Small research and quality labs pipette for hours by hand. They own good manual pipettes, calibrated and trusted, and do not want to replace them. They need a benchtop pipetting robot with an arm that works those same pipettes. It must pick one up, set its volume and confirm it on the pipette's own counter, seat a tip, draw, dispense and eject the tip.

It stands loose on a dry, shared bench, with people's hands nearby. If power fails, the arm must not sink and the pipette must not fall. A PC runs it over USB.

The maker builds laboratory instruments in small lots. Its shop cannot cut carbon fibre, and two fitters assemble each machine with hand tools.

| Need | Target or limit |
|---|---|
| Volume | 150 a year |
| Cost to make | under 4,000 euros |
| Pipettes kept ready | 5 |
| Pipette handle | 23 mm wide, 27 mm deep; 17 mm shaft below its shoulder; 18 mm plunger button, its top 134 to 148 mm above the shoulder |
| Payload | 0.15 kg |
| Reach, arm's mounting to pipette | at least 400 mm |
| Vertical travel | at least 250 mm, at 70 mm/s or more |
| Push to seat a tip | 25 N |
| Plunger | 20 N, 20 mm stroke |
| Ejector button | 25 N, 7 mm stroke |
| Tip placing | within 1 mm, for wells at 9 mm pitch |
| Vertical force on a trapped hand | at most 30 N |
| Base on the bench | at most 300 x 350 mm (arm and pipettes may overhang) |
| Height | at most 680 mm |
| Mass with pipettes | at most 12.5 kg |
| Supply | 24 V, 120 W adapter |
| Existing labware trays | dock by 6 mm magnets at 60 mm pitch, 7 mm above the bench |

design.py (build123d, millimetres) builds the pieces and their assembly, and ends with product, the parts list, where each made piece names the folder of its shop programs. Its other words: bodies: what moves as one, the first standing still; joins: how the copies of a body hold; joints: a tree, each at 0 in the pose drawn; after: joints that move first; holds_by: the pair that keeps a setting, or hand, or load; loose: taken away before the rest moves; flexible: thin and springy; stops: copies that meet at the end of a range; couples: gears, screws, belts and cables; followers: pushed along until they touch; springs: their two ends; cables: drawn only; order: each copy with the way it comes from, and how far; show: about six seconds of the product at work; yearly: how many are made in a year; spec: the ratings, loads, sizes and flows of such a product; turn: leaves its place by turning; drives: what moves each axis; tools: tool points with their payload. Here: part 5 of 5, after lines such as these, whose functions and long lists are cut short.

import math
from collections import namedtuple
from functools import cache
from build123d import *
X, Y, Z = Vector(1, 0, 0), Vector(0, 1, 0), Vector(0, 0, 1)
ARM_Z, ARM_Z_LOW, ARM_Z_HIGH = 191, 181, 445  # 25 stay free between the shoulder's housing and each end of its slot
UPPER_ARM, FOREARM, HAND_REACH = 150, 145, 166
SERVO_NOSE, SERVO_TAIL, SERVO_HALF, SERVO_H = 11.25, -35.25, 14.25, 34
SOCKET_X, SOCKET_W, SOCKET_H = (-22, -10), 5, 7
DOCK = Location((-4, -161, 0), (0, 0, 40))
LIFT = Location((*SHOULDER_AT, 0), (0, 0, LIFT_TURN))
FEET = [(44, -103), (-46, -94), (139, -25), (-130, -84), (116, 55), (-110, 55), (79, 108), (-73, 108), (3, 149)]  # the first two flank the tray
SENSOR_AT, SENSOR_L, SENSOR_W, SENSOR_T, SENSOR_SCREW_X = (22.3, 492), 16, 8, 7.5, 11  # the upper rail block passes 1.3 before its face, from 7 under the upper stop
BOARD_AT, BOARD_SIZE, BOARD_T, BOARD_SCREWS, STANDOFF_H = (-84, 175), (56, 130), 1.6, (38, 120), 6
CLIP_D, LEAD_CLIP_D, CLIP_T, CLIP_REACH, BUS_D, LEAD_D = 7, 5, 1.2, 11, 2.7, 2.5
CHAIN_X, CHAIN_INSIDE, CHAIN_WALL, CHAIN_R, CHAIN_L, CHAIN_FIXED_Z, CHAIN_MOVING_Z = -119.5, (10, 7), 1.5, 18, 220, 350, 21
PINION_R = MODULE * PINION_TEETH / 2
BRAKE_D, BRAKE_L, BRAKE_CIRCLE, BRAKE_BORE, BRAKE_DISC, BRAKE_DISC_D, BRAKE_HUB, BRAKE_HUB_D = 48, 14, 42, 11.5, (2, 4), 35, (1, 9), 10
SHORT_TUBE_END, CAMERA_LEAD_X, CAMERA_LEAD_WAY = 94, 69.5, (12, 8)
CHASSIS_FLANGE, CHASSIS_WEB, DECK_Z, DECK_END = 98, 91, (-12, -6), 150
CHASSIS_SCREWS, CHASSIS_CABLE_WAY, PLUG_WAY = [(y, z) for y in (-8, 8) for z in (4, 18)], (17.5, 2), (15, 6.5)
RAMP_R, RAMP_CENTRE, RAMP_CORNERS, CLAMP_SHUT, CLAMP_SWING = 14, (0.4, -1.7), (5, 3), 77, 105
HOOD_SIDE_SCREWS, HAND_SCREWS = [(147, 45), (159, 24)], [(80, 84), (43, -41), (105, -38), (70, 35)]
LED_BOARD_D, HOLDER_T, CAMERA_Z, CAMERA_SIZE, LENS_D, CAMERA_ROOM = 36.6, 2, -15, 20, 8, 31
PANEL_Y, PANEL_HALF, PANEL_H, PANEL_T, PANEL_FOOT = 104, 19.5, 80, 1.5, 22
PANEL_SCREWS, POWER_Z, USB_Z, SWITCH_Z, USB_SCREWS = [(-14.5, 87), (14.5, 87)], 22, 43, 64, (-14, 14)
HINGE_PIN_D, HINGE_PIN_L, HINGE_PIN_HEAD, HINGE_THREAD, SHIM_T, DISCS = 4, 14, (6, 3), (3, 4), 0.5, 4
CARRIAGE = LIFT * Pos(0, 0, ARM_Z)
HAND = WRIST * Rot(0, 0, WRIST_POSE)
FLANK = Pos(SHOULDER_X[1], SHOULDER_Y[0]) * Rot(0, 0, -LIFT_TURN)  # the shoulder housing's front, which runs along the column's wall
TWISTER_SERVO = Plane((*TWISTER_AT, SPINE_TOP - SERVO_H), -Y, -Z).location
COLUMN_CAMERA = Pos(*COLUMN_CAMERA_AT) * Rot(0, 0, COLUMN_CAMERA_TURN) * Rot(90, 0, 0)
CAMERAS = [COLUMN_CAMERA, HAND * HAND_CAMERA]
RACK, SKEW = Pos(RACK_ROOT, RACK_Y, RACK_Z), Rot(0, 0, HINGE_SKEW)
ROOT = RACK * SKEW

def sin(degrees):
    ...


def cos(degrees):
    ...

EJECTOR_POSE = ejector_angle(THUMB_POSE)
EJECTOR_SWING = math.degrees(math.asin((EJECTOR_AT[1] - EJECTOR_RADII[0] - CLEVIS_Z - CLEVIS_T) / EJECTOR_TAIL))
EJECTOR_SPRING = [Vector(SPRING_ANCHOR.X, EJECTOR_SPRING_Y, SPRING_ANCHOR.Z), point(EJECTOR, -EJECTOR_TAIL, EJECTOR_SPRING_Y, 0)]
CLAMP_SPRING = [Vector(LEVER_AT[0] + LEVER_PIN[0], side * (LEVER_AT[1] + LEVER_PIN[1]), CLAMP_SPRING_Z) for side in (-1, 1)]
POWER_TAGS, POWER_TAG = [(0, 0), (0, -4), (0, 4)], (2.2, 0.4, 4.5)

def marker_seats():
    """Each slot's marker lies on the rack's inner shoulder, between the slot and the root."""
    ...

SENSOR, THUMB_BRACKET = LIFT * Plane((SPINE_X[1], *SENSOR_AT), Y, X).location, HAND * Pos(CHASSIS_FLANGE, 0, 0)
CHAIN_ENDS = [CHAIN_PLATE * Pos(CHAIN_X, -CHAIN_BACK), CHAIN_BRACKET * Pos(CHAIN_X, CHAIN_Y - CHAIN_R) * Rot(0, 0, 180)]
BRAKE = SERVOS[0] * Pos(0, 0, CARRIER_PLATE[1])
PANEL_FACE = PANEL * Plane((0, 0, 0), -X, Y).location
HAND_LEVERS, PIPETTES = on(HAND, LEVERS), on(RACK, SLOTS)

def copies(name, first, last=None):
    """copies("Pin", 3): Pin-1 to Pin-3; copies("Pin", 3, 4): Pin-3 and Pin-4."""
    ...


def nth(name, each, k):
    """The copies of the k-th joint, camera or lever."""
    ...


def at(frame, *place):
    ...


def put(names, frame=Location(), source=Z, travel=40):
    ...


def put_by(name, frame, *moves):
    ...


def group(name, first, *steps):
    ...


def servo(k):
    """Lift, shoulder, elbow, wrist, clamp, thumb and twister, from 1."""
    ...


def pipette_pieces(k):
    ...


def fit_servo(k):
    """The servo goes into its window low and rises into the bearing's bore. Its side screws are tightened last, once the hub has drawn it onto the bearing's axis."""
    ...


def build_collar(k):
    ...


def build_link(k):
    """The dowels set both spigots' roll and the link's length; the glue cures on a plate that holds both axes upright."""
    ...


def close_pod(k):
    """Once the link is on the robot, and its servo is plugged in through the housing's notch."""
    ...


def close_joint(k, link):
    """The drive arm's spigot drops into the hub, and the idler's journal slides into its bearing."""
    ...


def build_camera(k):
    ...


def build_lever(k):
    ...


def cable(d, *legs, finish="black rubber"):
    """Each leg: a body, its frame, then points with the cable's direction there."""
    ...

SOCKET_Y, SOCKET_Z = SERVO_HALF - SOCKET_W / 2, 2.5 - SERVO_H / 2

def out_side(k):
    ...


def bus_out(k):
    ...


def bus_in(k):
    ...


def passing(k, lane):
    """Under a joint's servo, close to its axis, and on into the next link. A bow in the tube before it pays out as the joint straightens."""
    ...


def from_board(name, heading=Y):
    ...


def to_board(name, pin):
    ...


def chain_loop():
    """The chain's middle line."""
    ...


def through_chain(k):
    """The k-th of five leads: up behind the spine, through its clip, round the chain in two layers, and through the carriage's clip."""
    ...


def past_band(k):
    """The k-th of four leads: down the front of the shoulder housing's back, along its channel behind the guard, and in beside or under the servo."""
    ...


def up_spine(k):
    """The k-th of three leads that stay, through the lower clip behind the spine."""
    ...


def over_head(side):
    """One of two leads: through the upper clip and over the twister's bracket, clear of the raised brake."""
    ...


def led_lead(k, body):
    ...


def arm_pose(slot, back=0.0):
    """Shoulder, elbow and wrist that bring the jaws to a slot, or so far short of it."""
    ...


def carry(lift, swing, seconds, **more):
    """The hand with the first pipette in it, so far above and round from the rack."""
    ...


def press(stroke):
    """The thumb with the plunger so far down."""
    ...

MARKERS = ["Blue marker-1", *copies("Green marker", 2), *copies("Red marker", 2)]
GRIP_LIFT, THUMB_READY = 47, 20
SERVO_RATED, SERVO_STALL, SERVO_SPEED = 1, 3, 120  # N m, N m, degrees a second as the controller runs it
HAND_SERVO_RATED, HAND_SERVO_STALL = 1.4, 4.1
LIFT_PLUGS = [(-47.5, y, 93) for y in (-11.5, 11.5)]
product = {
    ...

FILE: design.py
    "stops": [
        {"joint": "lift", "at": ARM_Z_LOW - ARM_Z, "between": ["Carriage-1", "Lower stop-1"]},
        {"joint": "lift", "at": ARM_Z_HIGH - ARM_Z, "between": ["Lift bracket-1", "Upper stop-1"]},
        {"joint": "ejector", "at": round(-EJECTOR_SWING - EJECTOR_POSE, 1), "between": ["Ejector cam-1", "Ejector clevis-1"]},
        {"joint": "rack", "at": 0, "between": ["Hinge leaf-1", "Hinge root-1"]},
    ],
    "couples": [{"follows": "pinion", "drive": "lift", "ratio": round(math.degrees(1 / PINION_R), 4), "between": ["Pinion-1", "Gear rack-1"]}],
    "followers": [
        {"joint": "left jaw", "between": ["Clamp wedge-1", "Clamp cam-1"], "toward": -1},
        {"joint": "right jaw", "between": ["Clamp wedge-2", "Clamp cam-1"], "toward": -1},
        {"joint": "ejector", "between": ["Ejector cross pin-1", "Thumb drive arm-1"], "toward": -1},
    ],
    "springs": [
        {"copy": "Clamp spring-1", "from": ["right jaw", at(HAND, *CLAMP_SPRING[0])], "to": ["left jaw", at(HAND, *CLAMP_SPRING[1])]},
        {"copy": "Ejector spring-1", "from": ["hand", at(HAND, *EJECTOR_SPRING[0])], "to": ["ejector", at(HAND, *EJECTOR_SPRING[1])]},
    ],
    # Without power the lift's brake holds 50 N, twice what hangs on it. The clamp's servo stops at 0.7 N m, wherever on the cam's ramp that is, and the ramp locks itself.
    # The controller limits the lift's force net of the 23 N that hang on it. Going down, the drive only turns its own gears, so the tool can't bear more than that weight,
    # and it stops when the holding current has fallen by half; at full reach it takes 27 N to lift a foot. To seat a tip it adds 2 N, only within 400 of the shoulder, where it takes 28.7.
    # Going up, it gives 25 N over that weight, and only 15 N beyond 400. It is homed upward at 10 mm/s, away from the work, 7 under the upper stop.
    "drives": [
        {"joint": "lift", "by": servo(1), "rated": round(1000 * SERVO_RATED / PINION_R), "peak": round(1000 * SERVO_STALL / PINION_R), "speed": 80, "brake": True},
        *({"joint": name, "by": servo(k), "rated": SERVO_RATED, "peak": SERVO_STALL, "speed": SERVO_SPEED} for k, name in enumerate(("shoulder", "elbow", "wrist"), 2)),
        *({"joint": name, "by": servo(k), "rated": HAND_SERVO_RATED, "peak": HAND_SERVO_STALL, "speed": SERVO_SPEED} for k, name in enumerate(("clamp", "thumb"), 5)),
        {"joint": "twister", "by": servo(7), "rated": SERVO_RATED, "peak": SERVO_STALL, "speed": 360},
    ],
    "tools": [{"on": "Hood-1", "at": at(HAND, HAND_REACH, 0, 0), "payload_kg": 0.15}],
    # Rails
    #   24 V, 5 A: external adapter > stop button > power socket > main switch > J1 > 5 A fuse. The stop button, like the main switch, cuts every drive, and the brake closes.
    #     All servos at their rating, the brake and both regulators take 3.3 A; the adapter bears four servos at stall.
    #   12 V and 5 V, 1 A each: short-circuit-proof step-down regulators on the main board; 12 V for the LED rings and the sensor, 5 V for hub, bridge, controller, watchdog, RS-485 driver and cameras.
    # Servos (24 V, 0.4 A rated, 1.15 A at stall; each has its own driver, current limit and encoder), two at most to a 3 A plug, on 0.25 mm2 cores
    #   J3, fuse 3 A: lift > shoulder. J8, fuse 2.5 A: elbow > wrist. J9, fuse 2.5 A: clamp > thumb. J4, fuse 1.5 A: twister.
    # Lift brake (24 V, 0.25 A): J10, fuse 0.5 A behind the lift's own fuse, switched by Q3 from the watchdog U7. The controller U6 pulses that every 5 ms, and only
    #   while the PC answers and the lift servo reports torque and no fault; 20 ms after the last pulse the brake closes. U6 is programmed at its UPDI pad.
    # Cameras (USB and 5 V) with their LED rings (12 V, 45 mA each, switched by Q1 and Q2): J5 in the column, J6 in the hand. Their leads are threaded from the column, small plug first.
    # Home sensor (12 V, NPN): J7, to the controller. PC: USB socket > J2 > hub > bridge > controller > RS-485 driver.
    # The five leads that follow the lift are gripped by a clip at each end of the chain, and are of drag-chain grade.
    "cables": [
        cable(1.8, ("frame", PANEL_FACE, ((0, POWER_Z, -18.5), -Z), ((14, POWER_Z + 10, -24), Y), ((14, SWITCH_Z - 10, -23), Y), ((3.5, SWITCH_Z, -17.1), Z)), finish="red rubber"),
        cable(1.8, ("frame", PANEL_FACE, ((-3.5, SWITCH_Z, -17.1), -Z), ((-5, SWITCH_Z + 9, -24), Y)), to_board("24 V", 1), finish="red rubber"),
        cable(1.8, ("frame", PANEL_FACE, ((0, POWER_Z + POWER_TAGS[1][1], -18.5), -Z), ((-13, POWER_Z + 10, -25), Y), ((-13, SWITCH_Z, -25), Y)), to_board("24 V", -1)),
        cable(3, ("frame", PANEL_FACE, ((0, USB_Z, -PANEL_T - 16), (0, 0.3, -1)), ((2, USB_Z + 14, -26), Y)), to_board("USB", 0)),
        cable(BUS_D, from_board("shoulder bus"), *through_chain(0), ("carriage", CARRIAGE, ((-66, -11, 49), (1, 0, 0.7)), ((-54, -16.2, 63), (0.6, -0.1, 1)), ((-49.5, -16.2, 80), Z), (LIFT_PLUGS[0], (0, 0.6, 1)))),
        cable(BUS_D, ("carriage", CARRIAGE, (LIFT_PLUGS[1], (1, 0, -0.8)), ((-42, 8, 82), (0, -0.6, -1)), ((-42, -5, 63), (-0.1, -0.7, -1)), ((-54, -16.5, 48), (-0.7, 0, -1))), past_band(0),
              ("carriage", CARRIAGE, ((SOCKET_X[1] - 4, -SOCKET_Y - 1, SOCKET_Z + 1.5), (1, 0.7, 0)))),
        cable(BUS_D, from_board("elbow bus"), *through_chain(4), past_band(1), *passing(0, -1), bus_in(1)),
        cable(BUS_D, *bus_out(1), bus_in(2)),
        cable(BUS_D, from_board("hand bus"), *through_chain(2), past_band(3), *passing(0, 1), *passing(1, -out_side(1)), *passing(2, 1),
              ("hand", HAND, ((70, 9, -9), (1, 0.4, 0.55)), ((CHASSIS_WEB - 1, *CHASSIS_CABLE_WAY), X), ((CHASSIS_FLANGE + 2, *CHASSIS_CABLE_WAY), X), ((116, 17.5, 15), (1, 0, 1)), ((133, 12, 24), (1, -0.6, 0.2)))),
        cable(BUS_D, ("hand", HAND, ((133, -12, 24), (-1, -0.5, 0)), ((116, -18.5, 27), (-1, 0, 0.4)), ((103.5, -20, 42), Z), ((103.5, -15, 60), (0, 0.7, 1)))),
        cable(LEAD_D, from_board("brake"), *through_chain(1), ("carriage", CARRIAGE, ((-75, -15, 48), Z), ((-84, -18, 56), (-1, -0.3, 0)), ((-98, -22, 52.5), (-1, -0.1, -0.1))),
              ("carriage", BRAKE, ((BRAKE_D / 2 * cos(45), BRAKE_D / 2 * sin(45), 10), (-1, -1, 1)))),
        cable(BUS_D, from_board("twister bus"), *up_spine(0), over_head(1), ("frame", LIFT, ((-82, -40, 587), (0.3, -1, -0.35))), ("frame", TWISTER_SERVO, ((-17, SERVO_HALF - 3, -SERVO_H + 3.5), (0.7, -1, 0)))),
        cable(LEAD_D, from_board("column camera"), *up_spine(1), over_head(-1), ("frame", LIFT, ((-91, -35, 578), (-0.1, -0.1, -1))),
              ("frame", COLUMN_CAMERA, ((0, 40, CAMERA_Z - BOARD_T - 1.5), -Y), ((0, 2.5, CAMERA_Z - BOARD_T - 1.5), -Y))),
        cable(LEAD_D, from_board("hand camera"), *through_chain(3), past_band(2), *passing(0, 0), *passing(1, 0), *passing(2, 0),
              ("hand", HAND, ((60, 0, -18.5), X), ((CAMERA_LEAD_X, 0, -27), -Z)), ("hand", CAMERAS[1], ((0, 0, CAMERA_Z - BOARD_T - 3), (0, -0.7, 1)))),
        cable(LEAD_D, from_board("home sensor"), *up_spine(2), ("frame", LIFT, ((-64, 58, 510), (0.1, 0, 1)), ((-51, 58, 530), (1, -1, 0))),
              ("frame", SENSOR, ((SENSOR_L + 8.5, 22, SENSOR_T / 2), -Y), ((SENSOR_L + 8.5, 8.5, SENSOR_T / 2), -Y), ((SENSOR_L, 0, SENSOR_T / 2), -X))),
        led_lead(0, "frame"),
        led_lead(1, "hand"),
        cable(CHAIN_INSIDE[1] + 2 * CHAIN_WALL, ("frame", LIFT, *chain_loop()), ("carriage", CHAIN_ENDS[1], ((0, 0, 0), Z)), finish="black plastic"),
    ],
    # Screws in metal are set with a medium thread locker. The spring anchor is a post: its nut locks it, and its head only keeps the loop on.
    # The lift's teeth, the thumb's lobes and the ejector's nose are greased.
    "order": [
        {"put": ["Base plate-1"]},
        put(copies("Foot", len(FEET)), source=-Z, travel=10),
        put([*copies("Docking magnet", 3), "Docking magnet-6"], DOCK, -Y, 10), put(copies("Docking magnet", 4, 5), DOCK, -X, 10),
        put(copies("Base dowel", 2), travel=20), put("Foot bracket-1"), put(copies("Base screw", 2), source=-Z, travel=25),
        put("Spine-1", LIFT, Y), put(copies("Spine screw", 4), LIFT, Y, 50),
        group("rack bracket", "Rack bracket-1", put(copies("Rack bracket dowel", 2), LIFT, Y, 15)), put("@rack bracket", LIFT, -Y, 15), put("Rack bracket screw-1", LIFT, Y, 50),
        put("Lower stop-1", travel=10), put("Home sensor-1", LIFT, X, 15), put("Sensor screw-1", LIFT, X, 15),
        put("Gear rack-1", LIFT, -Y), put(copies("Gear rack screw", 4), LIFT, Y, 50),
        put("Rail-1", LIFT, -Y), put(copies("Rail screw", 11), LIFT, -Y, 20), put(copies("Rail block", 2), travel=480),
        group("carriage", "Carriage-1", put(copies("Carriage dowel", 2), LIFT, -Y, 15)), put("@carriage", LIFT, -Y), put(copies("Block screw", 8), LIFT, -Y, 20),

        group("lift drive", servo(1), put("Lift bracket-1", LIFT, -X, 15), put(copies("Lift servo screw", 4), LIFT, -X, 15), put("Pinion-1", LIFT, -X, 15), put(copies("Pinion screw", 4), LIFT, -X, 20)),
        group("carrier", "Brake carrier-1", put(["Pinion bearing outer ring-1", "Pinion bearing inner ring-1"], LIFT, -X, 10), put("Cable clip-2", LIFT, -Y, 10), put("Clip screw-2", LIFT, -Y, 15)),
        put("@lift drive", LIFT, -Y), put(copies("Carrier dowel", 2), LIFT, -X, 15), put("@carrier", LIFT, -X, 30), put(copies("Lift bracket screw", 2), LIFT, -X, 30),
        put(["Brake body-1", "Brake rotor-1"], LIFT, -X, 15), put(copies("Brake screw", 3), LIFT, -X, 25),
        put("Chain bracket-1", LIFT, -X, 15), put(copies("Chain bracket screw", 3, 4), LIFT, -X, 25), put("Chain plate-1", LIFT, Y, 10), put(copies("Chain bracket screw", 2), LIFT, Y, 15),
        put(copies("Chain end", 2), LIFT, -X, 20), put(copies("Chain end screw", 2), LIFT, Y, 10), put(copies("Chain end screw", 3, 4), LIFT, -Y, 10),
        group("shoulder", "Shoulder housing-1", *fit_servo(0)), put("@shoulder", LIFT, -Y, 60), put(copies("Shoulder housing screw", 4), LIFT, -Y, 35),
        group("twister", servo(7), put("Twister bracket-1"), put(copies("Twister servo screw", 4), travel=15), put("Upper stop-1", source=-Z, travel=10)),
        put("@twister"), put(copies("Twister bracket screw", 4), travel=20),
        put("Slot band-1", travel=520), put(copies("Band clamp", 2), LIFT, X, 10), put(copies("Band screw", 4), LIFT, X, 15),
        group("panel", "Connector panel-1", put(["Power socket-1", "Power socket contacts-1", "Main switch-1"], source=Y, travel=25), put(["Power socket nut-1", "USB socket-1"], source=-Y, travel=25), put(copies("USB socket screw", 2), source=Y, travel=15)),
        put("@panel", source=Y), put(copies("Panel screw", 2), travel=12),
        put(copies("Standoff", 4), LIFT, Y, 15), put("Main board-1", LIFT, Y, 20), put(copies("Board screw", 4), LIFT, Y, 15),
        put(["Cable clip-1", *copies("Lead clip", 2)], LIFT, Y, 15), put(["Clip screw-1", *copies("Clip screw", 3, 4)], LIFT, Y, 15), put("Lead clip-3", travel=15), put("Clip screw-5", travel=15),
        put("Lead guard-1", CARRIAGE * FLANK, -Y, 10), put(copies("Guard screw", 2), CARRIAGE * FLANK, -Y, 15),
        put("Column shell right-1", LIFT, X, 110), put(copies("Shell tie sleeve", 2), LIFT, X, 15), put(copies("Shell tie washer", 2), LIFT, X, 10),
        put(copies("Shell tie screw", 2), LIFT, X, 20), put(copies("Screw cap", 2), source=X, travel=10),
        build_camera(0),
        group("rack top", "Rack top-1", *(put(name, RACK * seat, Z, 10) for name, seat in zip(MARKERS, marker_seats()))),
        group("left shell", "Column shell left-1", put(copies("Shell insert", 5), source=X, travel=10), put("Camera bezel-1", source=-Y), put("@camera 1", COLUMN_CAMERA, Z, 30)),
        put("@left shell", source=-X, travel=70), put(copies("Shell screw", 5), source=X, travel=65), put("Front plate-1", travel=15),
        put(copies("Hinge spacer", 2), ROOT, -X, 10), put("Hinge root-1", ROOT, -X, 20), put(copies("Hinge root screw", 2), ROOT, -X, 25),
        put("Hinge leaf-1", ROOT, -X, 20), put(copies("Hinge shim", 2), travel=15), *(put(name, travel=15) for name in [*copies("Disc spring", DISCS), "Hinge shim-3"]), put("Hinge pin-1", ROOT, Y, 25),
        put("Rack bottom-1", source=-Z, travel=30), put(copies("Hinge leaf screw", 2), source=-Z, travel=20), put("@rack top"),
        put("Twister hub-1", source=-Z), put(copies("Twister hub screw", 4), source=-Z, travel=60), put("Twister cup-1", source=-Z, travel=20),
        put_by("Shoulder pod bottom-1", Location(), (0, 0, -26), (60, 0, 0)), put("Shoulder pod top-1"), put(copies("Pod flange screw", 3), LIFT, X, 15), put(nth("Pod screw", 2, 0), source=-Z, travel=25),
        *build_link(0), *close_joint(0, "link 1"), *close_pod(1),
        *build_link(1), *close_joint(1, "link 2"), *close_pod(2),
        build_lever(0), build_lever(1), build_camera(1), build_collar(2),
        group("ejector cam", "Ejector cam-1", put("Ejector bush-1", HAND, Y, 10), put("Ejector bush-2", HAND, -Y, 10)),
        group("ejector", "Ejector clevis-1", put("@ejector cam", travel=20), put("Ejector pivot-1", HAND, Y, 20), put("Ejector cross pin-1", HAND, Y, 40)),
        group("clamp servo", servo(5), put("@ejector", travel=20), put(copies("Clevis screw", 2), travel=25)),
        group("thumb", servo(6), put("Thumb hub-1", HAND, Y, 15), put("Thumb drive arm-1", HAND, Y, 15), put(copies("Thumb hub screw", 4), HAND, Y, 15), put("Thumb bar-1", HAND, -Y, 15),
              put("Thumb bar screw-1", HAND, Y, 15), put("Thumb bush-1", HAND, -Y, 15)),
        group("anchor", "Spring anchor-1", put("Anchor nut-1", HAND, Y, 10)),
        group("hand", "Hand chassis-1", put("Tube dowel-6", source=-Z, travel=10), put("Thumb bracket-1", HAND, X, 15), put(copies("Thumb bracket screw", 4), HAND, X, 15), put("@clamp servo", travel=60), put(copies("Clamp servo screw", 4), source=-Z, travel=15),
              put("@thumb", HAND, Y, 60), put(copies("Thumb servo screw", 4), HAND, -X, 15), put("@anchor", HAND, -Y, 15), put("Ejector spring-1", HAND, -Y, 15),
              put("Thumb idler arm-1", HAND, -Y, 15), put(["Bush washer-1", "Thumb bar screw-2"], HAND, -Y, 15), put("Bush screw-1", HAND, -Y, 20),
              put("Clamp cam-1", source=-Z, travel=20), put(copies("Clamp cam screw", 4), source=-Z, travel=20), put("@lever 1", HAND, Y, 20), put("@lever 2", HAND, -Y, 20),
              put(copies("Lever pivot", 2), source=-Z, travel=25), put("Clamp spring-1", source=-Z, travel=15),
              put("Hood-1", HAND, X, 80), put(copies("Hood screw", 2), source=-Z, travel=30), put("Hand tube-1", HAND, -X, 30), put("@collar 3", HAND, -X, 30)),
        *close_joint(2, "hand"),
        put("Hand shell left-1", HAND, Y, 45), put(copies("Hand side screw", 2), HAND, Y, 20), put("@camera 2", HAND, -Y, 45), put("Hand shell right-1", HAND, -Y, 45),
        put([*copies("Hand side screw", 3, 4), *copies("Hand shell screw", len(HAND_SCREWS))], HAND, -Y, 40),
        *(put(pipette_pieces(k), travel=170) for k in range(5)),
    ],
    "show": [
        {"move": {**arm_pose(PIPETTES[0], 50), "lift": GRIP_LIFT, "thumb": THUMB_READY}, "seconds": 1.6},
        {"move": arm_pose(PIPETTES[0], 30), "seconds": 0.3},
        {"move": arm_pose(PIPETTES[0], 15), "seconds": 0.2},
        {"move": arm_pose(PIPETTES[0]), "seconds": 0.3},
        {"move": {"clamp": CLAMP_SHUT}, "seconds": 0.75},
        carry(150, 0, 1.9, twister=360),
        carry(150, 15, 0.2),
        carry(80, 65, 0.9, **press(0)),
        {"move": press(16), "seconds": 0.3},
        carry(0, 65, 1),
        {"move": press(0), "seconds": 0.5},
        carry(40, 65, 0.5),
    ],
    "spec": {"size": [None, None, 610], "grams": 11800, "volts": 24, "watts": 120, "loads": [{"on": "Jaw-1", "newtons": 25, "way": [0, 0, 1]}]},
}
